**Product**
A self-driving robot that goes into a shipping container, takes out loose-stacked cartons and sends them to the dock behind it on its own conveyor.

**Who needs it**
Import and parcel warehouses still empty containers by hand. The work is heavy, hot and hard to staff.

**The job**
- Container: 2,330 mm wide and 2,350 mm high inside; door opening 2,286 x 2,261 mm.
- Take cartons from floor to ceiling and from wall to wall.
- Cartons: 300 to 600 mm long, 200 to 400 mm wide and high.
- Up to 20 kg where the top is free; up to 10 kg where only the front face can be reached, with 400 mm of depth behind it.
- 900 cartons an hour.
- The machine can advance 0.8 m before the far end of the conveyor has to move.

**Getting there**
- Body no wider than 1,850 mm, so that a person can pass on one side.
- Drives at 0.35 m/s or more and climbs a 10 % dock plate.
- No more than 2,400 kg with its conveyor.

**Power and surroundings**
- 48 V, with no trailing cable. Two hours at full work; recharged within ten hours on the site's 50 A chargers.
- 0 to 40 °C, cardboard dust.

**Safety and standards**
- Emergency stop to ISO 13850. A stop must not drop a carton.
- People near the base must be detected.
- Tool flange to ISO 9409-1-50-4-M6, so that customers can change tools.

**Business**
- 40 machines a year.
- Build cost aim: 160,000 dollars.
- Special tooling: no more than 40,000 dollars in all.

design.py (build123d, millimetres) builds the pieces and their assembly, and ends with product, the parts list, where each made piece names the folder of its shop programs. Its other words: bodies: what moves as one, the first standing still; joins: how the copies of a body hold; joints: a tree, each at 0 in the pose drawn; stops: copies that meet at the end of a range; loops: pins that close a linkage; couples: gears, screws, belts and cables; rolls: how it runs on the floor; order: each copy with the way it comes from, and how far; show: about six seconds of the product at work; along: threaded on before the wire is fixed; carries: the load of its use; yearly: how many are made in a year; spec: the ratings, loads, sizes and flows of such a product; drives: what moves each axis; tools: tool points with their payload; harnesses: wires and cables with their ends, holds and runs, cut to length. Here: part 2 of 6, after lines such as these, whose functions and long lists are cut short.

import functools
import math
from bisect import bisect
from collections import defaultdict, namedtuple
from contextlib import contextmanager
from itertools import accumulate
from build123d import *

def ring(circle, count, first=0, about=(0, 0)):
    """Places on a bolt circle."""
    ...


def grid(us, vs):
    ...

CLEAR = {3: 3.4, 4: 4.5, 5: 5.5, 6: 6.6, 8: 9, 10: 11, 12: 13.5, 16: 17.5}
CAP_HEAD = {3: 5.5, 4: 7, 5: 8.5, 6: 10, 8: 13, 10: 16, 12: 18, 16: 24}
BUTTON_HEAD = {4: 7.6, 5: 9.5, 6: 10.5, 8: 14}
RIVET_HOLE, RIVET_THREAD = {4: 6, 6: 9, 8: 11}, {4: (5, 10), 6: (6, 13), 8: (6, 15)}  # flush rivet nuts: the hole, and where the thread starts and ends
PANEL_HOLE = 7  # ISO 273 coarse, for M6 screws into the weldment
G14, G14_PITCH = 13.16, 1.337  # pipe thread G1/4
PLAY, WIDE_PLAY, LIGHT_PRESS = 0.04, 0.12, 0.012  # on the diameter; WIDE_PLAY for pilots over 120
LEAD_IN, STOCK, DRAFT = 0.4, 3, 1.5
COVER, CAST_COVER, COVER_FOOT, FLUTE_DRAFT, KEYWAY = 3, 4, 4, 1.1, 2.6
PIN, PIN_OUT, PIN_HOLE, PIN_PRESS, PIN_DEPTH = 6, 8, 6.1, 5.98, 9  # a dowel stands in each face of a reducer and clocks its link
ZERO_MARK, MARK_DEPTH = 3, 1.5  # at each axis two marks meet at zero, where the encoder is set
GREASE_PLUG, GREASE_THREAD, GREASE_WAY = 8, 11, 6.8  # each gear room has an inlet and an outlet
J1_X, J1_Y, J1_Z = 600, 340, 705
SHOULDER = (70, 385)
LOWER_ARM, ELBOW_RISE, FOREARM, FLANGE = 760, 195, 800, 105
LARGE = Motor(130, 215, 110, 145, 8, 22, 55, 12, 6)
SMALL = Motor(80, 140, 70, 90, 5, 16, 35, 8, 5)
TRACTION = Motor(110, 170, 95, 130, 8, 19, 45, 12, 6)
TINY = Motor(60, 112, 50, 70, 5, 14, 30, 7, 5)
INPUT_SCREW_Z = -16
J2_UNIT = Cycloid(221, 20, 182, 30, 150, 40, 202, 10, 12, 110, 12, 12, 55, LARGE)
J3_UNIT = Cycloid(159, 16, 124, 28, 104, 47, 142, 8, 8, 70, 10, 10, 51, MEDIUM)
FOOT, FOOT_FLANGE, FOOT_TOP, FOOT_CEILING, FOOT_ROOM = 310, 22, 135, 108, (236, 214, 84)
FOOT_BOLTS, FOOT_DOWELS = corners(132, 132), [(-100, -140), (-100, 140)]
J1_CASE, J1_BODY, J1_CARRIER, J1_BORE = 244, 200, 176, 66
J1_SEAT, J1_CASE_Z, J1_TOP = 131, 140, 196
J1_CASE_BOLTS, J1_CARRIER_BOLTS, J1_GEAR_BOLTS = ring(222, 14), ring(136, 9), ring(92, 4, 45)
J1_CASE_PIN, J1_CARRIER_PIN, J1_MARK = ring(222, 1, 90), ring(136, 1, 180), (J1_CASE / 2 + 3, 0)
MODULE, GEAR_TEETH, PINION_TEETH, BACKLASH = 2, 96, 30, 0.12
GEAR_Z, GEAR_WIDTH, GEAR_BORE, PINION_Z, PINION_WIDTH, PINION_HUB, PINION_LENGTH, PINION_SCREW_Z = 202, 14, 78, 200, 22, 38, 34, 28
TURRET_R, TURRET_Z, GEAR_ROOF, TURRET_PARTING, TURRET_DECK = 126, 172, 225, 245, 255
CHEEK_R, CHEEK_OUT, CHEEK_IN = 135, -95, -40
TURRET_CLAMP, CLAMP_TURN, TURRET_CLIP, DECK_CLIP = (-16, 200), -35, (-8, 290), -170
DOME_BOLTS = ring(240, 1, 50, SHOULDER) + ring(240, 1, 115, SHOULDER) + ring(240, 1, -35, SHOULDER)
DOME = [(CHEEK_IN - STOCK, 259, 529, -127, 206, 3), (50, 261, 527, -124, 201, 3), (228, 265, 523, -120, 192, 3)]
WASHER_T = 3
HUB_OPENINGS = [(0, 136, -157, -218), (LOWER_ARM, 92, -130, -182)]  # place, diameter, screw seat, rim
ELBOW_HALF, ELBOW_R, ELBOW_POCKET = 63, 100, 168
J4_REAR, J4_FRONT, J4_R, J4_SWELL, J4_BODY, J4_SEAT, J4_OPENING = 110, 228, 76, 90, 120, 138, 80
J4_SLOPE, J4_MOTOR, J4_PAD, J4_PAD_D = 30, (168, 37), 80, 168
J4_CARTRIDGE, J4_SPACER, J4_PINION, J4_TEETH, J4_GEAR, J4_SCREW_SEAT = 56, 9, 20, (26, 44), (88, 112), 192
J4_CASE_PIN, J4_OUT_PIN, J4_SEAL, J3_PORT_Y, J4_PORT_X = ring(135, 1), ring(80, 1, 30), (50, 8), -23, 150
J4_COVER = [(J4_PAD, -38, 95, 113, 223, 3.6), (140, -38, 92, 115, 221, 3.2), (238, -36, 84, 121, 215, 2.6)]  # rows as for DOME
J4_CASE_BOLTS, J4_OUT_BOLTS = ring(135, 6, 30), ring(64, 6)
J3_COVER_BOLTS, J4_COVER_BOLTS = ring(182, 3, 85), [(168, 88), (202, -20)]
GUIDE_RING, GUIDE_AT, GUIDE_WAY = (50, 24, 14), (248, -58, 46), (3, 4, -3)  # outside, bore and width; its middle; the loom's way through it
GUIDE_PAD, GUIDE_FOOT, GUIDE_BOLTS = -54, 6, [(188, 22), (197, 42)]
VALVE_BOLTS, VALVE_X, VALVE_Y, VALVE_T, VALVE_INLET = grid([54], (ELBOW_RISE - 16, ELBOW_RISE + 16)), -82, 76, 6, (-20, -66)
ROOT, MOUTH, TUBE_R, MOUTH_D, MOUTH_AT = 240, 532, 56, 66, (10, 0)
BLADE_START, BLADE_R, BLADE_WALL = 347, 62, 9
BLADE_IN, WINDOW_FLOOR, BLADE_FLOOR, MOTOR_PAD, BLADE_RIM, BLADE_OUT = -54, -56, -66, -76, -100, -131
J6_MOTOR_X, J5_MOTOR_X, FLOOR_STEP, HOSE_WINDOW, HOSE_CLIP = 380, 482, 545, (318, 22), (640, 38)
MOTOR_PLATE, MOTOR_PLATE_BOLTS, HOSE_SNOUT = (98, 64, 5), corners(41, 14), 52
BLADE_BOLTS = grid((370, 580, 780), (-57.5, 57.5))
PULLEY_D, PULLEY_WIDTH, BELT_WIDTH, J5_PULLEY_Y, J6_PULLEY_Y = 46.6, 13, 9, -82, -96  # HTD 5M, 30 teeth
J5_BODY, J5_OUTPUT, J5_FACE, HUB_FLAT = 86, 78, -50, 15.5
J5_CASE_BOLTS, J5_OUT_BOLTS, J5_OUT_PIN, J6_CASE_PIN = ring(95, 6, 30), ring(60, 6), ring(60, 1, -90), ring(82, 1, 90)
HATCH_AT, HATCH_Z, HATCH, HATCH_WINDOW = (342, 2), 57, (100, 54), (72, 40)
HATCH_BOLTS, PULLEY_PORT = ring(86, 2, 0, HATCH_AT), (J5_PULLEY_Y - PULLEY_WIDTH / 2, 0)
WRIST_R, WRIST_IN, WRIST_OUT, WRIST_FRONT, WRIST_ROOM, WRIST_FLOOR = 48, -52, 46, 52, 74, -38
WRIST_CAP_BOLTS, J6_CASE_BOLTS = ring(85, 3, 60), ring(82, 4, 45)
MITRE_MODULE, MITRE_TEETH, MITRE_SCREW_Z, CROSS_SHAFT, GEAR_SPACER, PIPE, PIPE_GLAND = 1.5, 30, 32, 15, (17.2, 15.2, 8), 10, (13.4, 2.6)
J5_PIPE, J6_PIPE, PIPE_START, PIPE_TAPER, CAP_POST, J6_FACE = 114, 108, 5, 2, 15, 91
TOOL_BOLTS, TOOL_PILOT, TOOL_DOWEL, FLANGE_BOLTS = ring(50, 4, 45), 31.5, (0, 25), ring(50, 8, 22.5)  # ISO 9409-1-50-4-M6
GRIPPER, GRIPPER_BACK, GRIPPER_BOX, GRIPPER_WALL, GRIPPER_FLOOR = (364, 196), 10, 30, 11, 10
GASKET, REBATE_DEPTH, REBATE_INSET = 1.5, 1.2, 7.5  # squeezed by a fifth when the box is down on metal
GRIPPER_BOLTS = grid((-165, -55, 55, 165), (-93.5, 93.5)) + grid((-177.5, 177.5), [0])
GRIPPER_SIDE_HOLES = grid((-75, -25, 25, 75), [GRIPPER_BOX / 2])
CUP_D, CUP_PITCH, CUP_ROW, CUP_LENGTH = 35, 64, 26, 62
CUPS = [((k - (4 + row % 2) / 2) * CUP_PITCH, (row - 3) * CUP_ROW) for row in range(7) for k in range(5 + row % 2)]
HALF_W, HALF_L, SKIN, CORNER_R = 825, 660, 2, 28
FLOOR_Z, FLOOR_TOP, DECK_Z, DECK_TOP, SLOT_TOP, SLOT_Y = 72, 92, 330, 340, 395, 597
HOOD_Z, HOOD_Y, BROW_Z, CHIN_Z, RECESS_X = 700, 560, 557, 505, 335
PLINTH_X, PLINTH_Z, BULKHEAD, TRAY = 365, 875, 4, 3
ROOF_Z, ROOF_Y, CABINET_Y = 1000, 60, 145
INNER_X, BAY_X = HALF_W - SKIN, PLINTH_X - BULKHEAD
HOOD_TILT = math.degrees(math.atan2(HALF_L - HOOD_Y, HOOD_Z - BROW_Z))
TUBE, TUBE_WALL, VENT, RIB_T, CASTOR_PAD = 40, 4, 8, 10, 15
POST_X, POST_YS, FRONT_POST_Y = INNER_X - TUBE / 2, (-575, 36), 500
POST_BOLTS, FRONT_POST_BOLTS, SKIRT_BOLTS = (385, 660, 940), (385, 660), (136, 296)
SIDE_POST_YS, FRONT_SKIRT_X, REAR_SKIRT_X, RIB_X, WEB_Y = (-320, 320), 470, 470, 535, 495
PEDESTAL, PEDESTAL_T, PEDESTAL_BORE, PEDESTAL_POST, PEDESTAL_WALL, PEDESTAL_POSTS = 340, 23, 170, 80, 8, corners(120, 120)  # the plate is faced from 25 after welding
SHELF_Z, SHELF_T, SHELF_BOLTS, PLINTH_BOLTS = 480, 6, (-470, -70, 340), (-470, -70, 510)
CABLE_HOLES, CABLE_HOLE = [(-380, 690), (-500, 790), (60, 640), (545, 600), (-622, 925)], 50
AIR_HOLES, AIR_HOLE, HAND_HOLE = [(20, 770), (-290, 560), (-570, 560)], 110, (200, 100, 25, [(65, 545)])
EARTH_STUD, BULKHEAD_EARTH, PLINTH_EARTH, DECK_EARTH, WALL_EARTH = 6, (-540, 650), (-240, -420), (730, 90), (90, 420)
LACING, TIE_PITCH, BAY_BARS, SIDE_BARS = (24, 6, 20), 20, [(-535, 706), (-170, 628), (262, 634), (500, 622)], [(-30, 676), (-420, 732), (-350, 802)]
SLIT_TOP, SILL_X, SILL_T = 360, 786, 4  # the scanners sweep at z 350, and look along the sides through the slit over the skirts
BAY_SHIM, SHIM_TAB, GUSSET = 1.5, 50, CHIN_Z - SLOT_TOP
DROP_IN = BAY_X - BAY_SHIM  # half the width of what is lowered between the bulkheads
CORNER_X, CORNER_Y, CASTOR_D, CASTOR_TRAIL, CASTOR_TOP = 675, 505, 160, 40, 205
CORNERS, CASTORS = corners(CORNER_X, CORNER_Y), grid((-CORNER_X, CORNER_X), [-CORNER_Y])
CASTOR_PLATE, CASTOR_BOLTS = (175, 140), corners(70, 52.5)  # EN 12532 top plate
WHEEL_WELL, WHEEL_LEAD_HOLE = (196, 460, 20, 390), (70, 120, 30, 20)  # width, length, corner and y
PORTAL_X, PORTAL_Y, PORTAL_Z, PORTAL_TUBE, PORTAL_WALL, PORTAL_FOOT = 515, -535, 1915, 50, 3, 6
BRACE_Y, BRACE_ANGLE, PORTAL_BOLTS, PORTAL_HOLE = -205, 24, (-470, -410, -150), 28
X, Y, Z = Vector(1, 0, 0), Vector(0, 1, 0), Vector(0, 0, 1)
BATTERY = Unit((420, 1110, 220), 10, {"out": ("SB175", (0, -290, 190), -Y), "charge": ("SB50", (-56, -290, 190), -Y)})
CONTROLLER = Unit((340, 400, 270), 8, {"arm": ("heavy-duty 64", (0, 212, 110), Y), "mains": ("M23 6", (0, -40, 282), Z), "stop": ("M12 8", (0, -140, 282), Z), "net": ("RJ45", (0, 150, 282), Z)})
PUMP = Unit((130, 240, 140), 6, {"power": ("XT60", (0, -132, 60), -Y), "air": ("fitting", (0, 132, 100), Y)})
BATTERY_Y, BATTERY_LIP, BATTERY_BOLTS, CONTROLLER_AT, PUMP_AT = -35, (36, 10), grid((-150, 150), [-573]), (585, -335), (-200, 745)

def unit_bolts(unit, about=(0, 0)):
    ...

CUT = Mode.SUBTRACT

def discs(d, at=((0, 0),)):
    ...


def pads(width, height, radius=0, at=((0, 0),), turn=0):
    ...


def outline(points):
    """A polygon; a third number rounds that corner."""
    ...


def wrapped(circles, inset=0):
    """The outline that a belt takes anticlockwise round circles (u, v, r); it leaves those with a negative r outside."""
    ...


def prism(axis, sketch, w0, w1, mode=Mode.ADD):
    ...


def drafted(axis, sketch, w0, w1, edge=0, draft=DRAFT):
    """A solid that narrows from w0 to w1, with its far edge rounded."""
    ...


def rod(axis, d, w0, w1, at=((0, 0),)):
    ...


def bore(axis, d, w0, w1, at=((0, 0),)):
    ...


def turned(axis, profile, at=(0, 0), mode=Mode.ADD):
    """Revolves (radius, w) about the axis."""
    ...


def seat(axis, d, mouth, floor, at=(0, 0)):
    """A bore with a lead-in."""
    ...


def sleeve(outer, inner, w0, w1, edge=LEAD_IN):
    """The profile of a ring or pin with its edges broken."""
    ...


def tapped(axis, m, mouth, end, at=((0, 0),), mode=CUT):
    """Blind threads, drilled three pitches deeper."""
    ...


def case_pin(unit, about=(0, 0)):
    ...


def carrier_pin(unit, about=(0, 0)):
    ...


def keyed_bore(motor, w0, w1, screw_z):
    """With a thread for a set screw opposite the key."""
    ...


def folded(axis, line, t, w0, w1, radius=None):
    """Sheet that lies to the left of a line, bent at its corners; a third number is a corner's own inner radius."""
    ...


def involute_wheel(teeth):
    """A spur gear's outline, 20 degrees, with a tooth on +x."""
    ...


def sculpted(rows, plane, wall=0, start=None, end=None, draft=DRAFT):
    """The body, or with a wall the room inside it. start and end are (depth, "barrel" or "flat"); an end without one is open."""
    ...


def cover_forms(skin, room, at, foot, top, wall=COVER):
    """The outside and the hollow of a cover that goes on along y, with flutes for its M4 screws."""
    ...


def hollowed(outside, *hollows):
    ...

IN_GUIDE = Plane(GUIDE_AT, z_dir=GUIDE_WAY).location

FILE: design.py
def make_ring_guide():
    """Holds the loom in front of the neck, where it turns into the window."""
    outer, inner, width = GUIDE_RING
    with BuildPart() as part:
        prism("y", wrapped([(*GUIDE_BOLTS[0], 8), (GUIDE_AT[0] - 17, GUIDE_AT[2] - 12, 8), (*GUIDE_BOLTS[1], 8)]), GUIDE_PAD, GUIDE_PAD - GUIDE_FOOT)
        add(IN_GUIDE * lathe_piece([(0, -width / 2), (outer / 2, -width / 2, 4), (outer / 2, width / 2, 4), (0, width / 2)]))
        mouth = [(inner / 2, 4), (inner / 2 + 3, width / 2 + 1), (inner / 2 + 3, 2 * width), (0, 2 * width)]
        add(IN_GUIDE * lathe_piece(mouth + [(r, -w) for r, w in mouth[::-1]]), mode=CUT)
        bore("y", CLEAR[5], GUIDE_PAD, GUIDE_PAD - GUIDE_FOOT, GUIDE_BOLTS)
    return part.part


BLADE = [(BLADE_START, 0, BLADE_R), (FOREARM, 0, BLADE_R)]
TUBE_SECTION = [(0, 0, TUBE_R), (-72, 52, 7), (-72, -52, 7)]


def forearm_casting():
    with BuildPart() as part:
        add(drafted("y", wrapped(BLADE), BLADE_RIM - STOCK, BLADE_IN - 1, 6))
        add(drafted("y", discs(106, [(FOREARM, 0)]), BLADE_FLOOR, BLADE_IN + STOCK))
        add(drafted("y", pads(140, 112, 16, [(555, 0)]), BLADE_FLOOR, -26, 10, 4))
        with BuildPart() as tube:
            prism("x", wrapped(TUBE_SECTION), ROOT, MOUTH + 12)
            prism("z", outline([(BLADE_START - 8, -80), (MOUTH + 6, -80), (MOUTH + 2, 60), (ROOT + 40, 60), (ROOT + 30, 0)]), -70, 70, Mode.INTERSECT)
        add(drafted("y", pads(HATCH[0] + 8, 22, 4, [(HATCH_AT[0], HATCH_Z - 7)]), -58, HATCH_AT[1] + HATCH[1] / 2 + 2))
        turned("x", [(0, ROOT - 6), (TUBE_R + 3, ROOT - 6), (TUBE_R + 3, ROOT + 22, 20), (TUBE_R - 1, ROOT + 75), (0, ROOT + 75)])
        prism("z", outline([(ROOT - 5, -60), (ROOT - 2.5, 60), (0, 60), (0, -60)]), -70, 70, CUT)
    return part.part


def motor_windows(stock=0):
    return pads(66 - 2 * stock, 80 - 2 * stock, 6, [(x, 6) for x in (J6_MOTOR_X, J5_MOTOR_X)])


def forearm_room():
    with BuildPart() as part:
        prism("x", wrapped([(0, 0, TUBE_R - 7), (-58, 44, 6), (-58, -44, 6)]), BLADE_START - 4, MOUTH - 5)
        prism("y", pads(100, 92, 10, [(MOUTH + 33, 0)]), BLADE_FLOOR + 8, -33)
        turned("x", [(0, ROOT + 20), (TUBE_R - 9, ROOT + 20, 6), (TUBE_R - 9, BLADE_START), (0, BLADE_START)])
    return part.part


def hatch_seat():
    return pads(HATCH[0] + 26, HATCH[1] + 14, 8, [(HATCH_AT[0], HATCH_AT[1] + 4)])


def hatch_window():
    """Fingers reach the J6 motor's plug through it; the J5 motor is plugged before, through the J6 motor's window."""
    return pads(*HATCH_WINDOW, 8, [HATCH_AT])


def make_forearm_hatch():
    with BuildPart() as part:
        prism("z", pads(*HATCH, 6, [HATCH_AT]), 0, 2)
        bore("z", CLEAR[4], 0, 2, HATCH_BOLTS)
    return part.part


def lower_tray(stock=0):
    return wrapped([(FLOOR_STEP + 12, 40, 12), (FLOOR_STEP + 12, -40, 12), (FOREARM, 0, BLADE_R - BLADE_WALL)], stock)


def make_forearm():
    with BuildPart() as part:
        add(forearm_casting())
        add(forearm_room(), mode=CUT)
        prism("y", wrapped(BLADE, -5), BLADE_RIM, BLADE_RIM - STOCK, CUT)
        prism("y", wrapped(BLADE, BLADE_WALL), BLADE_RIM, MOTOR_PAD, CUT)
        prism("y", lower_tray(), BLADE_RIM, BLADE_FLOOR, CUT)
        prism("y", motor_windows(), MOTOR_PAD, WINDOW_FLOOR, CUT)
        bore("y", 32, MOTOR_PAD, -26, [HOSE_WINDOW])
        bore("y", 110, BLADE_IN, BLADE_IN + STOCK, [(FOREARM, 0)])
        seat("y", J5_BODY, BLADE_FLOOR, BLADE_IN, (FOREARM, 0))
        bore("y", 4, BLADE_FLOOR, BLADE_IN, [(FOREARM + x, z) for x, z in J5_CASE_BOLTS])
        tapped("y", 5, MOTOR_PAD, MOTOR_PAD + 13, [(m + x, z) for m in (J6_MOTOR_X, J5_MOTOR_X) for x, z in MOTOR_PLATE_BOLTS])
        bore("y", 5, BLADE_FLOOR, BLADE_IN, [(HOSE_CLIP[0], HOSE_CLIP[1] - 24)])
        tapped("y", 4, BLADE_RIM, BLADE_RIM + 9, BLADE_BOLTS)
        bore("x", 2 * TUBE_R + 10, ROOT, ROOT - 2 * STOCK)
        seat("x", 100, ROOT, ROOT + 3)
        bore("x", 36, ROOT, ROOT + 22)
        bore("x", 6, ROOT, ROOT + 22, J4_OUT_BOLTS)
        bore("x", MOUTH_D, MOUTH + 8, MOUTH - 9, [MOUTH_AT])
        bore("x", PIN_HOLE, ROOT + 3, ROOT + 3 + PIN_DEPTH, J4_OUT_PIN)
        prism("z", hatch_seat(), HATCH_Z, HATCH_Z + 10, CUT)
        prism("z", hatch_window(), 0, HATCH_Z, CUT)
        bore("z", 4, 0, HATCH_Z, HATCH_BOLTS)
        bore("z", ZERO_MARK, TUBE_R + 3, TUBE_R + 3 - MARK_DEPTH, [(ROOT + 4, 0)])
        bore("x", GREASE_PLUG, FOREARM, FOREARM + BLADE_R, [PULLEY_PORT])  # for the key to the pitch pulley's set screw
        bore("y", ZERO_MARK, BLADE_IN, BLADE_IN - MARK_DEPTH, [(FOREARM, WRIST_R + 2)])
    return part.part


def wrist_side():
    return wrapped([(0, 0, WRIST_R), (WRIST_FRONT - 3, 3 - WRIST_R, 3), (WRIST_FRONT - 3, WRIST_R - 3, 3)])


def make_wrist_housing():
    with BuildPart() as part:
        prism("y", wrist_side(), WRIST_IN, WRIST_OUT)
        seat("y", WRIST_ROOM, WRIST_OUT, WRIST_FLOOR)
        seat("y", J5_OUTPUT, WRIST_IN, J5_FACE)
        seat("y", 24, J5_FACE, J5_FACE + 5)  # bearing 6802
        bore("y", 21, WRIST_IN, WRIST_FLOOR)
        bore("y", CLEAR[5], WRIST_IN, WRIST_FLOOR, J5_OUT_BOLTS)
        tapped("y", 4, WRIST_OUT, WRIST_OUT - 8, WRIST_CAP_BOLTS)
        seat("x", 52, WRIST_FRONT, 22)
        tapped("x", 5, WRIST_FRONT, WRIST_FRONT - 11, J6_CASE_BOLTS)
        bore("y", PIN_PRESS, J5_FACE, WRIST_FLOOR, J5_OUT_PIN)
        bore("x", PIN_HOLE, WRIST_FRONT, WRIST_FRONT - PIN_DEPTH, J6_CASE_PIN)
        bore("z", GREASE_PLUG, 0, WRIST_R, [(0, -MITRE_SCREW_Z)])  # for grease, and for the key to the mitre gear's set screw
        bore("z", ZERO_MARK, WRIST_R, WRIST_R - MARK_DEPTH, [(0, WRIST_IN + 4)])
    return part.part


WRIST_CAP = [(0, -CAP_POST), (CAP_POST - LEAD_IN, -CAP_POST), (CAP_POST, LEAD_IN - CAP_POST), (CAP_POST, WRIST_OUT - 3),
             ((WRIST_ROOM - PLAY) / 2 - LEAD_IN, WRIST_OUT - 3), ((WRIST_ROOM - PLAY) / 2, WRIST_OUT - 3 + LEAD_IN),
             ((WRIST_ROOM - PLAY) / 2, WRIST_OUT), (WRIST_R - 0.5, WRIST_OUT), (WRIST_R - 0.5, WRIST_OUT + 3), (WRIST_R - 1.5, WRIST_OUT + 4), (0, WRIST_OUT + 4)]


def make_wrist_cap():
    """Its post reaches the wrist centre and leads the vacuum from the J5 pipe into the J6 pipe."""
    with BuildPart() as part:
        turned("y", WRIST_CAP)
        bore("y", PIPE + 0.1, -CAP_POST, -PIPE_START)
        bore("y", 8, -CAP_POST, 5)
        bore("x", PIPE + 0.1, CAP_POST + 1, PIPE_START)
        bore("x", 7.5, CAP_POST + 1, 0)
        bore("y", CLEAR[4], WRIST_OUT, WRIST_OUT + 4, WRIST_CAP_BOLTS)
    return part.part


# ======== The arm's covers
COVER_PLANE = Plane((0, 0, 0), Y, X)


@functools.cache
def shoulder_dome_forms():
    rim, top = DOME[0][0], DOME[-1][0]
    skin, room = (sculpted(DOME, COVER_PLANE, wall, end=(100, "flat"), draft=0) for wall in (0, CAST_COVER))
    with BuildPart() as arch:  # over the J1 motor and the cables
        prism("x", outline([(rim, 240), (205, 246), (188, 477, 70), (rim, 485)]), -160, 20)
        prism("z", outline([(-150, rim), (8, rim), (0, top), (-142, top)]), 230, 500, Mode.INTERSECT)
    return *cover_forms(skin, room, DOME_BOLTS, CHEEK_IN, top, CAST_COVER), arch.part


def make_shoulder_dome():
    with BuildPart() as part:
        hollowed(*shoulder_dome_forms())
        bore("y", 2 * FOOT, CHEEK_IN, CHEEK_IN - 2 * STOCK, [SHOULDER])
        bore("y", CLEAR[4], CHEEK_IN, CHEEK_IN + COVER_FOOT, DOME_BOLTS)
    return part.part


def make_elbow_dome():
    top = 165
    skin, room = (drafted("y", discs(2 * (ELBOW_R - 1 - wall)), ELBOW_HALF, top - wall, 32 - wall, 4) for wall in (0, COVER))
    with BuildPart() as part:
        hollowed(*cover_forms(skin, room, J3_COVER_BOLTS, ELBOW_HALF, top))
        bore("y", CLEAR[4], ELBOW_HALF, ELBOW_HALF + COVER_FOOT, J3_COVER_BOLTS)
    return part.part


def make_roll_motor_cover():
    skin, room = (sculpted(J4_COVER, COVER_PLANE, wall, end=(30, "flat"), draft=0) for wall in (0, COVER))
    with BuildPart() as part:
        hollowed(*cover_forms(skin, room, J4_COVER_BOLTS, J4_PAD, J4_COVER[-1][0]))
        prism("x", outline([(J4_PAD - 1, -30), (J4_PAD + 36, -30, 10), (J4_PAD + 36, -4, 10), (J4_PAD - 1, -4)]), 100, 145, CUT)  # for the motor's lead
        bore("y", CLEAR[4], J4_PAD, J4_PAD + COVER_FOOT, J4_COVER_BOLTS)
    return part.part


def blade_cover_casting():
    with BuildPart() as part:
        add(drafted("y", wrapped(BLADE, -1), BLADE_RIM + STOCK, BLADE_OUT, 14, 4))
        for x, z in BLADE_BOLTS:
            add(drafted("y", wrapped([(x, z, 7.5), (x, 1.4 * z, 14)]), BLADE_OUT, BLADE_RIM - 7), mode=CUT)
    return part.part


def blade_cover_room():
    rim, floor = BLADE_RIM + STOCK, BLADE_OUT + 4
    with BuildPart() as room:
        add(drafted("y", wrapped(BLADE, 3.5), rim, floor, 10, 4))
        for x, z in BLADE_BOLTS:
            add(drafted("y", discs(23, [(x, z)]), BLADE_OUT, rim), mode=CUT)
        for z in (-13, 13):  # fork that keeps the swivel from turning
            add(drafted("y", pads(20, 5.4, 2, [(FOREARM, z)]), floor, floor + 10), mode=CUT)
    return room.part


def make_blade_cover():
    with BuildPart() as part:
        add(blade_cover_casting())
        add(blade_cover_room(), mode=CUT)
        prism("y", wrapped(BLADE, -5), BLADE_RIM, BLADE_RIM + STOCK, CUT)
        bore("y", 12, BLADE_RIM - COVER_FOOT, BLADE_OUT, BLADE_BOLTS)
        bore("y", CLEAR[4], BLADE_RIM, BLADE_OUT, BLADE_BOLTS)
    return part.part


def hub_cap(opening):
    with BuildPart() as part:
        rod("z", opening + 25, 0, 2)
        bore("z", CLEAR[4], 0, 2, ring(opening + 13, 3, 90))
    return part.part


def make_shoulder_cap():
    return hub_cap(HUB_OPENINGS[0][1])


def make_elbow_cap():
    return hub_cap(HUB_OPENINGS[1][1])


def washer_ring(unit, opening):
    """One steel washer for all of a carrier's screws, so that their heads don't sink into the aluminium."""
    with BuildPart() as part:
        rod("z", opening - 1, 0, WASHER_T)
        bore("z", 2 * unit.out_circle - opening - 6, 0, WASHER_T)
        bore("z", CLEAR[unit.out_screw], 0, WASHER_T, ring(unit.out_circle, unit.out_count))
    return part.part


def make_shoulder_washer():
    return washer_ring(J2_UNIT, HUB_OPENINGS[0][1])


def make_elbow_washer():
    return washer_ring(J3_UNIT, HUB_OPENINGS[1][1])


def make_motor_plate():
    """Its slots tension the belt."""
    width, height, t = MOTOR_PLATE
    with BuildPart() as part:
        prism("z", pads(width, height, 4), -t, 0)
        bore("z", TINY.pilot + 0.3, -t, 0)
        bore("z", TINY.screw, -t, 0, ring(TINY.circle, 4, 45))
        prism("z", pads(8, CLEAR[5], CLEAR[5] / 2, MOTOR_PLATE_BOLTS), -t, 0, CUT)
    return part.part


def make_valve_bracket():
    with BuildPart() as part:
        folded("z", [(J4_REAR, 42), (J4_REAR, VALVE_Y + VALVE_T), (VALVE_X - 38, VALVE_Y + VALVE_T)], VALVE_T, ELBOW_RISE - 24, ELBOW_RISE + 36)
        bore("x", CLEAR[6], J4_REAR, J4_REAR - VALVE_T, VALVE_BOLTS)
        bore("y", CLEAR[5], VALVE_Y, VALVE_Y + VALVE_T, grid((VALVE_X - 22, VALVE_X + 22), [ELBOW_RISE + 5]))
    return part.part


def cable_clamp(d, height, ear=24):
    """A saddle on z = 0 whose bore runs along y."""
    with BuildPart() as part:  # hinge, latch and liner are left out
        prism("y", outline([(-d / 2 - 5, 0), (ear + 7, 0), (ear + 7, 9), (d / 2 + 5, 9), (d / 2 + 5, height + d / 2 + 4, d / 2 + 3), (-d / 2 - 5, height + d / 2 + 4, d / 2 + 3)]), -8, 8)
        bore("y", d, -8, 8, [(0, height)])
        bore("z", CLEAR[5], 0, 9, [(ear, 0)])
    return part.part


def make_sleeve_clamp():
    return cable_clamp(24, 24)


def make_loom_clamp():
    return cable_clamp(27, 26)


def make_forearm_grommet():
    """It grips the wrist motors' leads and lets the hose turn."""
    with BuildPart() as part:
        rod("z", 37, 0, 14)
        bore("z", 11, 0, 14, [(0, 10)])
        bore("z", 13, 0, 14, [(0, -3)])
    return part.part


def make_hose_guide():
    """Its snout keeps the hose off the motor pulley."""
    with BuildPart() as part:
        add(cable_clamp(10, 22))
        turned("y", sleeve(17, 10, -HOSE_SNOUT, -7), (0, 22))
        bore("y", 13, 16 - HOSE_SNOUT, 8, [(0, 22)])
    return part.part


def make_hose_clamp():
    return cable_clamp(10, 22)


# ======== Gears, shafts and pipes
def make_centre_gear():
    with BuildPart() as part:
        prism("z", involute_wheel(GEAR_TEETH), 0, GEAR_WIDTH)
        seat("z", GEAR_BORE, 0, GEAR_WIDTH)
        seat("z", GEAR_BORE, GEAR_WIDTH, 0)
        bore("z", CLEAR[5], 0, GEAR_WIDTH, J1_GEAR_BOLTS)
    return part.part


def make_pinion():
    with BuildPart() as part:
        prism("z", involute_wheel(PINION_TEETH), 0, PINION_WIDTH)
        rod("z", PINION_HUB, 0, PINION_LENGTH)
        seat("z", LARGE.shaft, PINION_LENGTH, 0)
        seat("z", LARGE.shaft, 0, PINION_LENGTH)
        keyed_bore(LARGE, 0, PINION_LENGTH, PINION_SCREW_Z)
    return part.part


def lathe_piece(profile, axis="z"):
    with BuildPart() as part:
        turned(axis, profile)
    return part.part


CABLE_TUBE = sleeve(J1_BORE - PLAY, J1_BORE - 6, 0, GEAR_ROOF + 16 - J1_SEAT)
SEAL_BUSH = sleeve(TOOL_PILOT - PLAY, PIPE + 0.5, -5, 2.8)  # centres the gripper and closes the O-ring's gland
SHAFT_LENGTH, SHAFT_FLAT = PULLEY_WIDTH - J6_PULLEY_Y - 18, 7
SHAFT_FLATS = (0, 19), (SHAFT_LENGTH - PULLEY_WIDTH, SHAFT_LENGTH)
CROSS_SHAFT_PROFILE = sleeve(CROSS_SHAFT + 0.01, 11, 0, SHAFT_LENGTH)[:4] + [(5.5, SHAFT_LENGTH), (5.5, 0)]


def make_cable_tube():
    return lathe_piece(CABLE_TUBE)


def make_seal_bush():
    return lathe_piece(SEAL_BUSH)


def make_cross_shaft():
    """Takes the J6 drive through the hollow J5 reducer; a flat at each end drives gear and pulley."""
    with BuildPart() as part:
        turned("z", CROSS_SHAFT_PROFILE)
        for z0, z1 in SHAFT_FLATS:
            prism("z", pads(2, CROSS_SHAFT, at=[(SHAFT_FLAT + 1, 0)]), z0, z1, CUT)
    return part.part


def make_gear_spacer():
    """Takes the mitre gear's thrust to the bearing's inner ring."""
    return plain_ring(*GEAR_SPACER)


def pipe(length):
    """Its outer end is tapered at 15 degrees, to pass a seal without cutting it (ISO 3601-2)."""
    r = PIPE / 2
    return [(r - 1, 0), (r, 0), (r, length - PIPE_TAPER), (round(r - PIPE_TAPER * math.tan(math.radians(15)), 2), length), (r - 1, length)]


def make_pitch_pipe():
    return lathe_piece(pipe(J5_PIPE))


def make_roll_pipe():
    return lathe_piece(pipe(J6_PIPE))


FLANGE_T = FLANGE - J6_FACE
TOOL_FLANGE = [(10, 3), (10, 0), (31, 0), (31.5, 0.5), (31.5, FLANGE_T - 0.5), (31, FLANGE_T), (TOOL_PILOT / 2 + LEAD_IN, FLANGE_T), (TOOL_PILOT / 2, FLANGE_T - LEAD_IN),
               (TOOL_PILOT / 2, FLANGE_T - 5), (5.25, FLANGE_T - 5), (5.25, 3)]


def make_tool_flange():
    with BuildPart() as part:
        turned("z", TOOL_FLANGE)
        bore("z", 6, 0, FLANGE_T, TOOL_BOLTS)
        bore("z", 5.98, 0, FLANGE_T, [TOOL_DOWEL])
        bore("z", CLEAR[5], 0, FLANGE_T, FLANGE_BOLTS)
        bore("z", 9.5, FLANGE_T - 7, FLANGE_T, FLANGE_BOLTS)
        bore("y", ZERO_MARK, -31.5, MARK_DEPTH - 31.5, [(0, 4)])
    return part.part


# ======== Gripper
def gripper_outline(inset=0):
    return pads(GRIPPER[0] - 2 * inset, GRIPPER[1] - 2 * inset, 9)


def make_gripper_back():
    with BuildPart() as part:
        prism("z", gripper_outline(), 0, GRIPPER_BACK)
        seat("z", TOOL_PILOT, 0, 3)
        seat("z", PIPE_GLAND[0], 3, 3 + PIPE_GLAND[1])
        bore("z", PIPE + 0.5, 0, GRIPPER_BACK)
        bore("z", CLEAR[6], 0, GRIPPER_BACK, TOOL_BOLTS)
        bore("z", 6.1, 0, 7.5, [TOOL_DOWEL])
        bore("z", CLEAR[4], 0, GRIPPER_BACK, GRIPPER_BOLTS)
    return part.part


def make_gripper_gasket():
    with BuildPart() as part:
        prism("z", gripper_outline(REBATE_INSET + 0.3), 0, GASKET)
        prism("z", gripper_outline(GRIPPER_WALL + 2), 0, GASKET, CUT)
    return part.part


def make_suction_box():
    with BuildPart() as part:
        prism("z", gripper_outline(), 0, GRIPPER_BOX)
        prism("z", gripper_outline(GRIPPER_WALL), 0, GRIPPER_BOX - GRIPPER_FLOOR, CUT)
        prism("z", gripper_outline(REBATE_INSET), 0, REBATE_DEPTH, CUT)
        bore("z", G14, GRIPPER_BOX - GRIPPER_FLOOR, GRIPPER_BOX, CUPS)
        tapped("z", 4, 0, 11, GRIPPER_BOLTS)
        for side in (-1, 1):
            tapped("x", 5, side * GRIPPER[0] / 2, side * (GRIPPER[0] / 2 - 5), GRIPPER_SIDE_HOLES)
    return part.part


# ======== Bought parts of the arm
def make_suction_cup():
    """A hexagon key turns its stem from inside."""
    r = CUP_D / 2
    folds = [(r - 0.5 if k % 2 else 12, 26 + 5 * k) for k in range(1, 7)]
    return lathe_piece([(2, -9), (G14 / 2, -9), (G14 / 2, 0), (9, 0), (9, 8), (12, 26), *folds, (r, CUP_LENGTH), (r - 2, CUP_LENGTH), (9, CUP_LENGTH - 6), (9, 28), (2, 20)])


def motor_lengths(motor):
    """Where the winding and the brake end."""
    return round(0.62 * motor.length), round(0.84 * motor.length)


def motor_section(motor):
    a, b = motor.side / 2, motor.side * 0.16
    return outline([(a, -b), (a, b), (b, a), (-b, a), (-a, b), (-a, -b), (-b, -a), (b, -a)])


def motor_socket(motor):
    """The mouth of the socket, and the way that its plug comes out."""
    if motor is TINY:
        return Vector(9, motor.side / 2 + 6, 82), X
    if motor is TRACTION:
        return Vector(0, motor.side / 2 + 22, motor_lengths(motor)[1]), Z
    return Vector(0, motor.side / 2 + (17 if motor is not SMALL else 13), motor_lengths(motor)[0] + 4), -Z


def motor_stator(motor):
    """The flange bears on z = 0 and the shaft points to -z."""
    winding, _ = motor_lengths(motor)
    with BuildPart() as part:
        prism("z", pads(motor.side, motor.side, motor.side / 9), 0, motor.flange)
        prism("z", motor_section(motor), motor.flange, winding)
        turned("z", sleeve(motor.pilot - PLAY, 0, -3, 1))
        bore("z", motor.side / 2 + 1, motor.flange + 6, winding - 6)
        bore("z", motor.shaft + 0.1, -3, winding)
        bore("z", CLEAR[motor.screw], 0, motor.flange, ring(motor.circle, 4, 45))
    return part.part


def motor_rotor(motor):
    winding, brake = motor_lengths(motor)
    with BuildPart() as part:
        turned("z", sleeve(motor.shaft - 0.01, 0, -motor.shaft_length, brake + 9))
        rod("z", motor.side / 2, motor.flange + 6.1, winding - 6.1)
        rod("z", motor.side * 0.6, winding + 4, winding + 8)  # brake disc
        rod("z", motor.side * 0.5, brake + 5, brake + 7)  # code disc
        prism("z", pads(5, motor.key, at=[(motor.shaft / 2 - 0.2, 0)]), 1 - motor.shaft_length, -5)
    return part.part


def motor_brake(motor):
    winding, brake = motor_lengths(motor)
    mouth, out = motor_socket(motor)
    with BuildPart() as part:
        prism("z", motor_section(motor), winding, brake)
        bore("z", motor.side * 0.6 + 2, winding, winding + 8.3)
        bore("z", motor.shaft + 2, winding, brake)
        if motor is TINY:
            prism("x", pads(12, 20, at=[(mouth.Y, mouth.Z)]), mouth.X, -mouth.X)
        else:
            prism("z", pads(44 if motor is TRACTION else 26, 2 * (mouth.Y - motor.side / 2) - 1, 5, [(0, mouth.Y - 1)]), mouth.Z, mouth.Z - 24 * out.Z)
    return part.part


def motor_encoder(motor):
    _, brake = motor_lengths(motor)
    r = round(motor.side * 0.42)
    return lathe_piece([(r - 3, brake), (r, brake), (r, motor.length, 5), (0, motor.length), (0, brake + 11), (r - 3, brake + 11)])


def cycloid_case(unit):
    """The pin ring; its flange bears on z = 0, and the carrier runs in it on two angular-contact bearings."""
    r, race = (unit.body - WIDE_PLAY) / 2, unit.output / 2 + 0.05
    with BuildPart() as part:
        turned("z", [(race, -unit.sunk), (r - 1, -unit.sunk), (r, 1 - unit.sunk), (r, 0), (unit.flange / 2, 0), (unit.flange / 2, unit.thick), (r, unit.thick),
                     (r, unit.height - 7), (race, unit.height - 7), (race, 18), (race + 5, 18), (race + 5, -12), (race, -12)])
        bore("z", CLEAR[unit.screw], 0, unit.thick, ring(unit.circle, unit.count))
        bore("z", PIN, 0, PIN_OUT, case_pin(unit))
        bore("z", ZERO_MARK, unit.height - 7, unit.height - 10, [(r, 0)])
    return part.part


def cycloid_carrier(unit):
    r = (unit.output - PLAY) / 2
    with BuildPart() as part:
        turned("z", sleeve(2 * r, 0, 1 - unit.sunk, unit.height))
        rod("z", 2 * r + 10, -11.95, 17.95)
        bore("z", unit.motor.shaft + 14, -unit.sunk, 12)
        bore("z", unit.out_screw, unit.height, unit.height - 21, ring(unit.out_circle, unit.out_count))
        bore("z", PIN, unit.height, unit.height - PIN_OUT, carrier_pin(unit))
    return part.part


def input_gear(motor, z0, z1, d):
    """A reducer's input gear, in the frame of the motor that carries it."""
    with BuildPart() as part:
        turned("z", sleeve(d, 0, z0, z1))
        keyed_bore(motor, z1, -motor.shaft_length, INPUT_SCREW_Z)
    return part.part


def make_j1_case():
    r, race = (J1_BODY - WIDE_PLAY) / 2, J1_CARRIER / 2 + 0.05
    with BuildPart() as part:
        turned("z", [(race, J1_CASE_Z), (J1_CASE / 2, J1_CASE_Z), (J1_CASE / 2, TURRET_Z), (r, TURRET_Z), (r, J1_TOP - 1), (r - 1, J1_TOP), (race, J1_TOP),
                     (race, 182), (race + 5, 182), (race + 5, 152), (race, 152)])
        bore("z", CLEAR[10], J1_CASE_Z, TURRET_Z, J1_CASE_BOLTS)
        bore("z", 17.5, J1_CASE_Z, J1_CASE_Z + 11, J1_CASE_BOLTS)
        bore("z", PIN, TURRET_Z, TURRET_Z - PIN_OUT, J1_CASE_PIN)
        bore("z", ZERO_MARK, J1_CASE_Z, J1_CASE_Z + 8, [(J1_CASE / 2, 0)])
    return part.part


def make_j1_carrier():
    with BuildPart() as part:
        turned("z", sleeve(J1_CARRIER - WIDE_PLAY, J1_BORE, J1_SEAT, J1_TOP - 1))
        turned("z", sleeve(J1_CARRIER + 10 - PLAY, 120, 152.05, 181.95))
        bore("z", 104.1, 176, J1_TOP)
        bore("z", 110.1, 176, 184)
        bore("z", 12, J1_SEAT, J1_SEAT + 22, J1_CARRIER_BOLTS)
        bore("z", PIN, J1_SEAT, J1_SEAT + PIN_OUT, J1_CARRIER_PIN)
    return part.part


def make_j1_input():
    with BuildPart() as part:
        turned("z", [(35, 176.05), (55, 176.05), (55, 183.95), (52, 183.95), (52, GEAR_Z), ((GEAR_BORE - PLAY) / 2, GEAR_Z), ((GEAR_BORE - PLAY) / 2, GEAR_Z + 6), (35, GEAR_Z + 6)])
        bore("z", 5, GEAR_Z, GEAR_Z - 14, J1_GEAR_BOLTS)
    return part.part


J4_GEAR_X = J4_MOTOR[0] + J4_PINION / 2 + 0.1  # the teeth of pinion and face gear are drawn as their pitch surfaces

def make_j4_case():
    r, room = (J4_BODY - PLAY) / 2, J4_GEAR[1] / 2 + 0.5
    with BuildPart() as pinion_way:
        rod("y", J4_CARTRIDGE + 1, J4_PAD, J4_TEETH[0] - 2, [J4_MOTOR])
    with BuildPart() as part:
        turned("x", [(room, J4_SEAT + 2), (r - 1, J4_SEAT + 2), (r, J4_SEAT + 3), (r, J4_FRONT), (J4_R - 2, J4_FRONT), (J4_R - 2, J4_FRONT + 9), (50.05, J4_FRONT + 9),
                     (50.05, 222), (54.05, 222), (54.05, 206), (45.05, 206), (45.05, 194), (room, 194)])
        add(Rot(-J4_SLOPE, 0, 0) * pinion_way.part, mode=CUT)
        bore("x", CLEAR[5], J4_FRONT, J4_FRONT + 9, J4_CASE_BOLTS)
        bore("x", PIN, J4_FRONT, J4_FRONT + 9, J4_CASE_PIN)
        bore("x", ZERO_MARK, J4_FRONT + 9, J4_FRONT + 9 - MARK_DEPTH, [(0, TUBE_R + 5)])
        bore("z", GREASE_PLUG, 0, J4_R, [(J4_PORT_X, 0)])
        bore("y", GREASE_PLUG, 0, -J4_R, [(J4_PORT_X, 0)])
    return part.part


def make_j4_output():
    inner, outer = (d / 2 for d in J4_GEAR)
    with BuildPart() as part:
        turned("x", [(22, J4_SEAT - J4_SEAL[1] - 2), (J4_SEAL[0] / 2, J4_SEAT - J4_SEAL[1] - 2), (J4_SEAL[0] / 2, J4_GEAR_X + 4), (inner, J4_GEAR_X + 4), (inner, J4_GEAR_X), (outer, J4_GEAR_X),
                     (outer, 192), (45, 192), (45, 206.05), (54, 206.05), (54, 221.95), (49.98, 221.95), (49.98, ROOT + 3), (22, ROOT + 3)])
        bore("x", CLEAR[6], J4_SEAT, ROOT + 3, J4_OUT_BOLTS)
        bore("x", 11, J4_SEAT, J4_SCREW_SEAT, J4_OUT_BOLTS)
        bore("x", PIN, ROOT + 3, ROOT + 3 - PIN_OUT, J4_OUT_PIN)
    return part.part


J4_INPUT_Y = J4_PAD + J4_SPACER  # cartridge and pinion lie in the motor's frame
J4_NOSE = J4_GEAR[1] / 2 - J4_INPUT_Y


def make_j4_cartridge():
    r = (J4_CARTRIDGE - PLAY) / 2
    with BuildPart() as part:
        prism("z", pads(SMALL.side, SMALL.side, 9), -J4_SPACER, 0)
        turned("z", sleeve(2 * r, 0, J4_NOSE, -1))
        turned("z", [(0, 0), (SMALL.pilot / 2, 0), (SMALL.pilot / 2, -4), (12.55, -4), (12.55, -10), (18.05, -10), (18.05, -28), (12.55, -28), (12.55, J4_NOSE), (0, J4_NOSE)], mode=CUT)
        bore("z", CLEAR[SMALL.screw], -J4_SPACER, 0, ring(SMALL.circle, 4, 45))
    return part.part


def make_j4_pinion():
    """The motor's keyed shaft plugs into it, and takes none of the tooth forces."""
    tip, heel = (y - J4_INPUT_Y for y in J4_TEETH)
    r, socket_floor = J4_PINION / 2, -SMALL.shaft_length - 1
    with BuildPart() as part:
        turned("z", [(0, -4), (12.5, -4), (12.5, -10.05), (18, -10.05), (18, -27.95), (12.5, -27.95), (12.5, socket_floor - 2), (r, socket_floor - 3), (r, heel), (r, tip), (0, tip)])
        bore("z", SMALL.shaft, 0, socket_floor)
        prism("z", pads(2 * KEYWAY, SMALL.key, at=[(SMALL.shaft / 2, 0)]), 0, socket_floor, CUT)
    return part.part


def make_j5_case():
    r = (J5_BODY - PLAY) / 2
    with BuildPart() as part:
        turned("y", [(39.05, -56), (r, -56), (r, BLADE_FLOOR), (52, BLADE_FLOOR), (52, BLADE_FLOOR - 9), (40, BLADE_FLOOR - 9), (40, -81), (17.05, -81), (17.05, -74), (41.05, -74), (41.05, -62), (39.05, -62)])
        bore("y", CLEAR[4], BLADE_FLOOR, BLADE_FLOOR - 9, J5_CASE_BOLTS)
    return part.part


def make_j5_output():
    r = (J5_OUTPUT - PLAY) / 2
    with BuildPart() as part:
        turned("y", [(10.5, J5_FACE), (r, J5_FACE), (r, -62.05), (41, -62.05), (41, -73.95), (24.05, -73.95), (24.05, -62), (10.5, -62)])
        bore("y", 5, J5_FACE, J5_FACE - 11, J5_OUT_BOLTS)
        bore("y", PIN_HOLE, J5_FACE, J5_FACE - PIN_DEPTH, J5_OUT_PIN)
    return part.part


def make_j5_wave_generator():
    with BuildPart() as part:
        turned("y", [(10.5, -62.05), (24, -62.05), (24, -73.95), (16.99, -73.95), (16.99, J6_PULLEY_Y + 1),
                     (12 + PLAY / 2, J6_PULLEY_Y + 1), (12 + PLAY / 2, J6_PULLEY_Y + 6), (10.5, J6_PULLEY_Y + 6)])
        prism("y", pads(4, 20, at=[(HUB_FLAT + 2, 0)]), J5_PULLEY_Y, J6_PULLEY_Y, CUT)
    return part.part


def make_j6_case():
    with BuildPart() as part:
        turned("x", [(7.6, 44), (25.98, 44), (25.98, WRIST_FRONT), (46, WRIST_FRONT), (46, 72), (38, 86), (33.05, 86), (33.05, 78), (35.05, 78), (35.05, 60), (7.6, 60)])
        bore("x", CLEAR[5], WRIST_FRONT, 86, J6_CASE_BOLTS)
        bore("x", 9.2, WRIST_FRONT + 11, 86, J6_CASE_BOLTS)
        bore("x", PIN, WRIST_FRONT, WRIST_FRONT + PIN_OUT, J6_CASE_PIN)
        bore("x", ZERO_MARK, 86, 86 - MARK_DEPTH, [(0, -35.5)])
    return part.part


def make_j6_output():
    with BuildPart() as part:
        turned("x", [(20.05, 60.05), (35, 60.05), (35, 77.95), (33, 77.95), (33, J6_FACE), (9.98, J6_FACE), (9.98, J6_FACE + 2.5), (5.5, J6_FACE + 2.5), (5.5, 72), (20.05, 72)])
        bore("x", 5, J6_FACE, J6_FACE - 12, FLANGE_BOLTS)
        bore("x", PIN_HOLE, J6_FACE, J6_FACE - PIN_DEPTH, [TOOL_DOWEL])
    return part.part


def make_j6_wave_generator():
    with BuildPart() as part:
        turned("z", [(5.5, 18), (CROSS_SHAFT / 2, 18), (CROSS_SHAFT / 2, 60.05), (20, 60.05), (20, 71.95), (5.5, 71.95)])
        prism("z", pads(2, CROSS_SHAFT, at=[(SHAFT_FLAT + 1, 0)]), 18, 37, CUT)
    return part.part


def flatted_bore(z0, z1, screw_z):
    """With a thread for a set screw on the flat."""
    bore("z", CROSS_SHAFT + 0.02, z0, z1)
    prism("z", pads(2, 8, at=[(SHAFT_FLAT + 1.02, 0)]), z0, z1)
    bore("x", 4, 0, PULLEY_D, [(0, screw_z)])


def make_mitre_gear():
    """The pitch cone's apex is the origin."""
    r, slope = MITRE_MODULE * MITRE_TEETH / 2, math.sqrt(0.5)
    flank = [(-2.6, 1.5), (-1.2, 1.42), (0, 1.1), (1.5, 0.48)]  # height over the pitch cone, half thickness
    heel = [Vector(r + h * slope, side * half, r - h * slope) for side in (-1, 1) for h, half in flank[::-side]]
    tooth = Solid.make_loft([Wire.make_polygon([p * f for p in heel]) for f in (1, 0.76)])
    with BuildPart() as part:
        turned("z", [(0, 18), (15.8, 18), (21.2, 24.1), (19, 27), (13, 27), (13, 37), (0, 37)])
        with PolarLocations(0, MITRE_TEETH):
            add(tooth)
        flatted_bore(18, 37, MITRE_SCREW_Z)
    return part.part


def pulley_blank():
    with BuildPart() as part:
        rod("z", PULLEY_D, 0, PULLEY_WIDTH)
        prism("z", discs(3, ring(PULLEY_D - 1, 30)), 0, PULLEY_WIDTH, CUT)
        for z in (0, PULLEY_WIDTH - 1.5):
            rod("z", PULLEY_D + 5, z, z + 1.5)
    return part.part


def make_motor_pulley():
    with BuildPart() as part:
        add(pulley_blank())
        keyed_bore(TINY, 0, PULLEY_WIDTH, PULLEY_WIDTH / 2)
    return part.part


def make_pitch_pulley():
    with BuildPart() as part:
        add(pulley_blank())
        bore("z", 34, 0, PULLEY_WIDTH)
        prism("z", pads(2, 16, at=[(HUB_FLAT + 1.02, 0)]), 0, PULLEY_WIDTH)
        bore("x", 4, 0, PULLEY_D, [(0, PULLEY_WIDTH / 2)])
    return part.part


def make_roll_pulley():
    with BuildPart() as part:
        add(pulley_blank())
        flatted_bore(0, PULLEY_WIDTH, PULLEY_WIDTH / 2)
    return part.part


def endless_belt(span, d, t, width):
    """Round two wheels, at the origin and at x = -span."""
    wheels = [(-span, 0, d / 2), (0, 0, d / 2)]
    with BuildPart() as part:
        prism("z", wrapped(wheels, -t), -width / 2, width / 2)
        prism("z", wrapped(wheels), -width / 2, width / 2, CUT)
    return part.part


def make_swivel_stem():
    return lathe_piece([(PIPE / 2 - 0.01, 0), (7, 0), (7, 2.05), (8, 2.05), (8, 4.95), (7, 4.95), (7, 9), (PIPE / 2 - 0.01, 9)])


def make_swivel_elbow():
    with BuildPart() as part:
        prism("z", pads(20, 20, 3), 0, 16)
        rod("x", 14, 0, -28, [(0, 8)])
        bore("z", 14.1, 0, 14)
        bore("z", 16.1, 2, 5)
        bore("x", 7.5, 0, -28, [(0, 9.5)])
    return part.part


def make_vacuum_valve():
    with BuildPart() as part:
        prism("y", pads(72, 58, 5), 0, -92)
        rod("x", 18, 36, 46, [(-70, 0)])
        rod("z", 20, -29, -32, [VALVE_INLET])
        rod("y", 10, -92, -100, [(18, 0)])
        bore("y", 5, 0, -12, grid((-22, 22), [0]))
    return part.part


def make_mouth_plug():
    """Its bead snaps behind the wall."""
    r = MOUTH_D / 2 + 0.3
    return lathe_piece([(0, -10), (r - 1, -10), (r + 1, -7), (r, -6), (r, 2), (r - 3, 2), (r - 3, -7), (0, -7)])


def make_diamond_pin():
    """Relieved toward the round dowel, so that it takes up the error in their distance."""
    with BuildPart() as part:
        turned("z", sleeve(12, 0, 0, 40))
        for side in (-1, 1):
            prism("z", outline([(-7, side), (0, 4.5 * side), (7, side), (7, 7 * side), (-7, 7 * side)]), 22, 40, CUT)
    return part.part


def plain_ring(outer, inner, width):
    with BuildPart() as part:
        rod("z", outer, 0, width)
        bore("z", inner, 0, width)
    return part.part


def o_ring(inner, cord):
    with BuildPart() as part:
        Torus((inner + cord) / 2, cord / 2)
    return part.part


def hexagon(flats):
    return outline(ring(flats / math.cos(math.pi / 6), 6))


def cap_screw(m, length):
    r = CAP_HEAD[m] / 2
    with BuildPart() as part:
        turned("z", [(0, -length), (m / 2, -length), (m / 2, 0), (r, 0), (r, m), (0, m)])
        prism("z", hexagon(0.8 * m), 0.45 * m, m, CUT)
    return part.part


def make_sealing_screw():
    with BuildPart() as part:
        add(cap_screw(6, 20))
        rod("z", 11, -1, 0)
    return part.part


def set_screw(m, length):
    with BuildPart() as part:
        turned("z", [(0, -length), (0.39 * m, -length), (m / 2, 0.12 * m - length), (m / 2, 0), (0, 0)])
        prism("z", hexagon(m / 2), 0, -0.4 * length, CUT)
    return part.part


def rivet_nut(m):
    start, end = RIVET_THREAD[m]
    r = RIVET_HOLE[m] / 2
    return lathe_piece([(r, 0), (r - 0.8, 0), (r - 0.8, -start), (m / 2, -start), (m / 2, -end), (r, -end)])  # its knurl, rim and set bulge are left out


def button_screw(m, length):
    r = BUTTON_HEAD[m] / 2
    with BuildPart() as part:
        turned("z", [(0, -length), (m / 2, -length), (m / 2, 0), (r, 0), (r, 0.15 * m), (0.42 * m, 0.55 * m), (0, 0.55 * m)])
        prism("z", hexagon(0.6 * m), 0.2 * m, m, CUT)
    return part.part


# ======== Chassis
def both_sides(points):
    return [(s * u, v) for u, v in points for s in (-1, 1)]


def make_floor_plate():
    with BuildPart() as part:
        t = FLOOR_TOP - FLOOR_Z
        prism("z", pads(2 * HALF_W + 12, 2 * HALF_L + 12, CORNER_R + 8), 0, t)
        bore("z", 264, 0, t, CASTORS)
        prism("z", pads(*WHEEL_WELL[:3], both_sides([(CORNER_X, WHEEL_WELL[3])])), 0, t, CUT)  # a drive comes out downward with its motor
        bore("z", BATTERY.screw, 0, t, [(x, BATTERY_Y + y) for x, y in BATTERY_BOLTS])
    return part.part


def make_chassis_rib():
    with BuildPart() as part:
        prism("x", pads(2 * WEB_Y - RIB_T, DECK_Z - FLOOR_TOP), -RIB_T / 2, RIB_T / 2)
        bore("x", 120, -RIB_T, RIB_T, grid((-360, -120, 120, 360), [0]))
    return part.part


def make_castor_web():
    """Leads a corner wheel's load into rib, deck and floor plate."""
    rib, post_face, pad = RIB_X + RIB_T / 2, CORNER_X - PEDESTAL_POST / 2, CASTOR_TOP + CASTOR_PAD
    with BuildPart() as part:
        prism("y", outline([(300, FLOOR_TOP), (rib, FLOOR_TOP), (rib, pad, 12), (post_face, pad), (post_face, DECK_Z), (300, DECK_Z)]), -RIB_T / 2, RIB_T / 2)
    return part.part


def make_battery_hook():
    under = BATTERY_LIP[1] + 1
    with BuildPart() as part:
        prism("x", outline([(0, 0), (30, 0), (30, 40, 8), (-20, 40, 8), (-20, under + 4), (-12, under), (0, under)]), -RIB_T / 2, RIB_T / 2)
    return part.part


def make_deck():
    x, y, t, notch = INNER_X - 0.5, HALF_L - SKIN - 0.5, DECK_TOP - DECK_Z, RECESS_X + SKIN + 0.5
    with BuildPart() as part:
        prism("z", outline([(-x, -y, CORNER_R), (x, -y, CORNER_R), (x, y, CORNER_R), (notch, y, 4), (notch, SLOT_Y - SKIN), (-notch, SLOT_Y - SKIN), (-notch, y, 4), (-x, y, CORNER_R)]), 0, t)
        prism("z", pads(450, 1090, 30, [(0, -40)]), 0, t, CUT)  # lets the battery's lead and air through
        prism("z", pads(*WHEEL_LEAD_HOLE[:3], both_sides([(CORNER_X, WHEEL_LEAD_HOLE[3])])), 0, t, CUT)
        bore("z", CONTROLLER.screw, 0, t, both_sides(unit_bolts(CONTROLLER, CONTROLLER_AT)))
        bore("z", EARTH_STUD, 0, t, both_sides([DECK_EARTH]))
        bore("z", 5, 0, t, [(s * J1_X + 24, J1_Y + DECK_CLIP) for s in (-1, 1)])
    return part.part


def box_tube(side, wall, z0, z1):
    prism("z", pads(side, side, 1.5 * wall), z0, z1)
    prism("z", pads(side - 2 * wall, side - 2 * wall, 0.5 * wall), z0, z1, CUT)


def post(z0, z1, screws=(), side=TUBE, wall=TUBE_WALL):
    """A length of square tube, with holes for rivet nuts or a vent in its +x wall."""
    with BuildPart() as part:
        box_tube(side, wall, 0, z1 - z0)
        if screws:
            bore("x", RIVET_HOLE[6], 0, side, [(0, z - z0) for z in screws])
        else:
            bore("x", VENT, 0, side, [(0, 30)])
    return part.part


def make_skirt_post():
    return post(FLOOR_TOP, DECK_Z, SKIRT_BOLTS)


def make_sill():
    """Closes the scanners' slit from behind, and carries the side posts over it."""
    with BuildPart() as part:
        folded("y", [(SILL_X, DECK_TOP), (SILL_X, SLIT_TOP), (INNER_X, SLIT_TOP)], SILL_T, SKIN + 0.5 - SLOT_Y, SLOT_Y - SKIN - 0.5)
    return part.part


def make_cabinet_post():
    return post(SLIT_TOP + SILL_T, ROOF_Z - SKIN, POST_BOLTS)


def make_pod_post():
    return post(SLIT_TOP + SILL_T, HOOD_Z - SKIN, FRONT_POST_BOLTS)


def make_roof_tube():
    return post(PLINTH_X, INNER_X - TUBE)


def make_pedestal_post():
    return post(DECK_TOP, J1_Z - PEDESTAL_T, side=PEDESTAL_POST, wall=PEDESTAL_WALL)


def make_castor_post():
    return post(CASTOR_TOP + CASTOR_PAD, DECK_Z, side=PEDESTAL_POST, wall=PEDESTAL_WALL)


def make_roof_beam():
    start = POST_YS[0] + TUBE / 2
    with BuildPart() as part:
        box_tube(TUBE, TUBE_WALL, 0, POST_YS[1] - TUBE / 2 - start)
        bore("x", RIVET_HOLE[8], 0, TUBE, [(0, y - start) for y in PORTAL_BOLTS])
        bore("x", 25, -TUBE, TUBE, [(0, PORTAL_Y - start)])
    return part.part


def make_castor_pad():
    with BuildPart() as part:
        prism("z", pads(CASTOR_PLATE[0] + 10, CASTOR_PLATE[1] + 10, 12), 0, CASTOR_PAD)
        bore("z", 12, 0, CASTOR_PAD, CASTOR_BOLTS)
        bore("z", 30, 0, CASTOR_PAD)
    return part.part


def make_pedestal_plate():
    with BuildPart() as part:
        prism("z", pads(PEDESTAL, PEDESTAL, 16), -PEDESTAL_T, 0)
        bore("z", PEDESTAL_BORE, -PEDESTAL_T, 0)  # lets the loom and its plug through
        bore("z", 16, -PEDESTAL_T, 0, FOOT_BOLTS)
        bore("z", 11.98, -PEDESTAL_T, 0, FOOT_DOWELS)
    return part.part


# ======== Body panels
NOSE = [(HALF_L, BROW_Z), (HOOD_Y, HOOD_Z)]
ROOF = [(CABINET_Y, PLINTH_Z), (ROOF_Y, ROOF_Z)]
SLOPE = Pos(0, (HALF_L + HOOD_Y) / 2, (BROW_Z + HOOD_Z) / 2) * Rot(HOOD_TILT, 0, 0)
UPRIGHT = Pos(0, HALF_L, (SLOT_TOP + BROW_Z) / 2)
PUMP_BOLTS = [(PUMP_AT[0] + v, PUMP_AT[1] + u) for u, v in unit_bolts(PUMP)]


def make_bulkhead():
    with BuildPart() as part:
        back, slot = SKIN - HALF_L, SLOT_Y - SKIN
        prism("x", outline([(-slot, DECK_TOP), (slot, DECK_TOP), (slot, SLOT_TOP), (HALF_L, SLOT_TOP), *NOSE, (HOOD_Y, PLINTH_Z), *ROOF, (back, ROOF_Z),
                            (back, SLOT_TOP + SKIN, 4), (-slot, SLOT_TOP + SKIN)]), 0, BULKHEAD)
        bore("x", CABLE_HOLE, 0, BULKHEAD, CABLE_HOLES)
        bore("x", AIR_HOLE, 0, BULKHEAD, AIR_HOLES)  # the left fans blow in and the right ones out, so the air crosses the middle bay
        prism("x", pads(*HAND_HOLE), 0, BULKHEAD, CUT)  # to the board's fuses and plugs
        bore("x", EARTH_STUD, 0, BULKHEAD, [BULKHEAD_EARTH])
        bore("x", PANEL_HOLE, 0, BULKHEAD, grid(SHELF_BOLTS, [SHELF_Z - 28]) + grid(PLINTH_BOLTS, [PLINTH_Z - 28]) + BAY_BARS + SIDE_BARS)
        bore("x", RIVET_HOLE[PUMP.screw], 0, BULKHEAD, PUMP_BOLTS)
    return part.part


def lacing_bar(x0, x1, ends):
    """The harnesses are tied through its slots."""
    width, t, rise = LACING
    with BuildPart() as part:
        folded("y", [(x1, -9), (x1, rise), (x0, rise), (x0, -9)][2 - ends:], t, -width / 2, width / 2)
        prism("z", pads(12, 8, 2, [(x, 0) for x in range(-330, 740, TIE_PITCH) if x0 + 30 < x < x1 - 30]), 0, rise, CUT)
        bore("x", 6, x0, x1)
    return part.part


def make_bay_bar():
    return lacing_bar(-DROP_IN, DROP_IN, 2)


def make_bay_shim():
    """Held by its tab, it drops over a screw, between a bulkhead and what was lowered in."""
    with BuildPart() as part:
        prism("z", pads(24, 24 + SHIM_TAB, 3, [(0, SHIM_TAB / 2)]), 0, BAY_SHIM)
        prism("z", pads(24 + PANEL_HOLE, PANEL_HOLE, PANEL_HOLE / 2, [(-12, 0)]), 0, BAY_SHIM, CUT)
    return part.part


def make_side_bar():
    return lacing_bar(PLINTH_X, 710, 1)


def make_side_skirt():
    with BuildPart() as part:
        folded("z", [(HALF_W - 70, -HALF_L), (HALF_W, -HALF_L, CORNER_R), (HALF_W, HALF_L, CORNER_R), (RECESS_X + SKIN + 0.5, HALF_L)], SKIN, FLOOR_TOP, DECK_TOP)
        bore("x", PANEL_HOLE, INNER_X, HALF_W, grid(SIDE_POST_YS, SKIRT_BOLTS))
        bore("y", PANEL_HOLE, HALF_L - SKIN, HALF_L, grid([FRONT_SKIRT_X], SKIRT_BOLTS))
    return part.part


def make_recess_cheek():
    with BuildPart() as part:
        half = (HALF_L - SLOT_Y) / 2
        folded("y", [(0, DECK_TOP), (0, FLOOR_TOP), (20, FLOOR_TOP)], SKIN, 2 * SKIN - half, half - 2 * SKIN)  # foot
        prism("z", pads(SKIN, 2 * half, at=[(SKIN / 2, 0)]), FLOOR_TOP + 3 * SKIN, DECK_TOP)
    return part.part


def make_rear_skirt():
    with BuildPart() as part:
        prism("y", pads(2 * HALF_W - 141, DECK_TOP - FLOOR_TOP, at=[(0, (DECK_TOP + FLOOR_TOP) / 2)]), 0, SKIN)
        bore("y", PANEL_HOLE, 0, SKIN, both_sides(grid([REAR_SKIRT_X], SKIRT_BOLTS)))
    return part.part
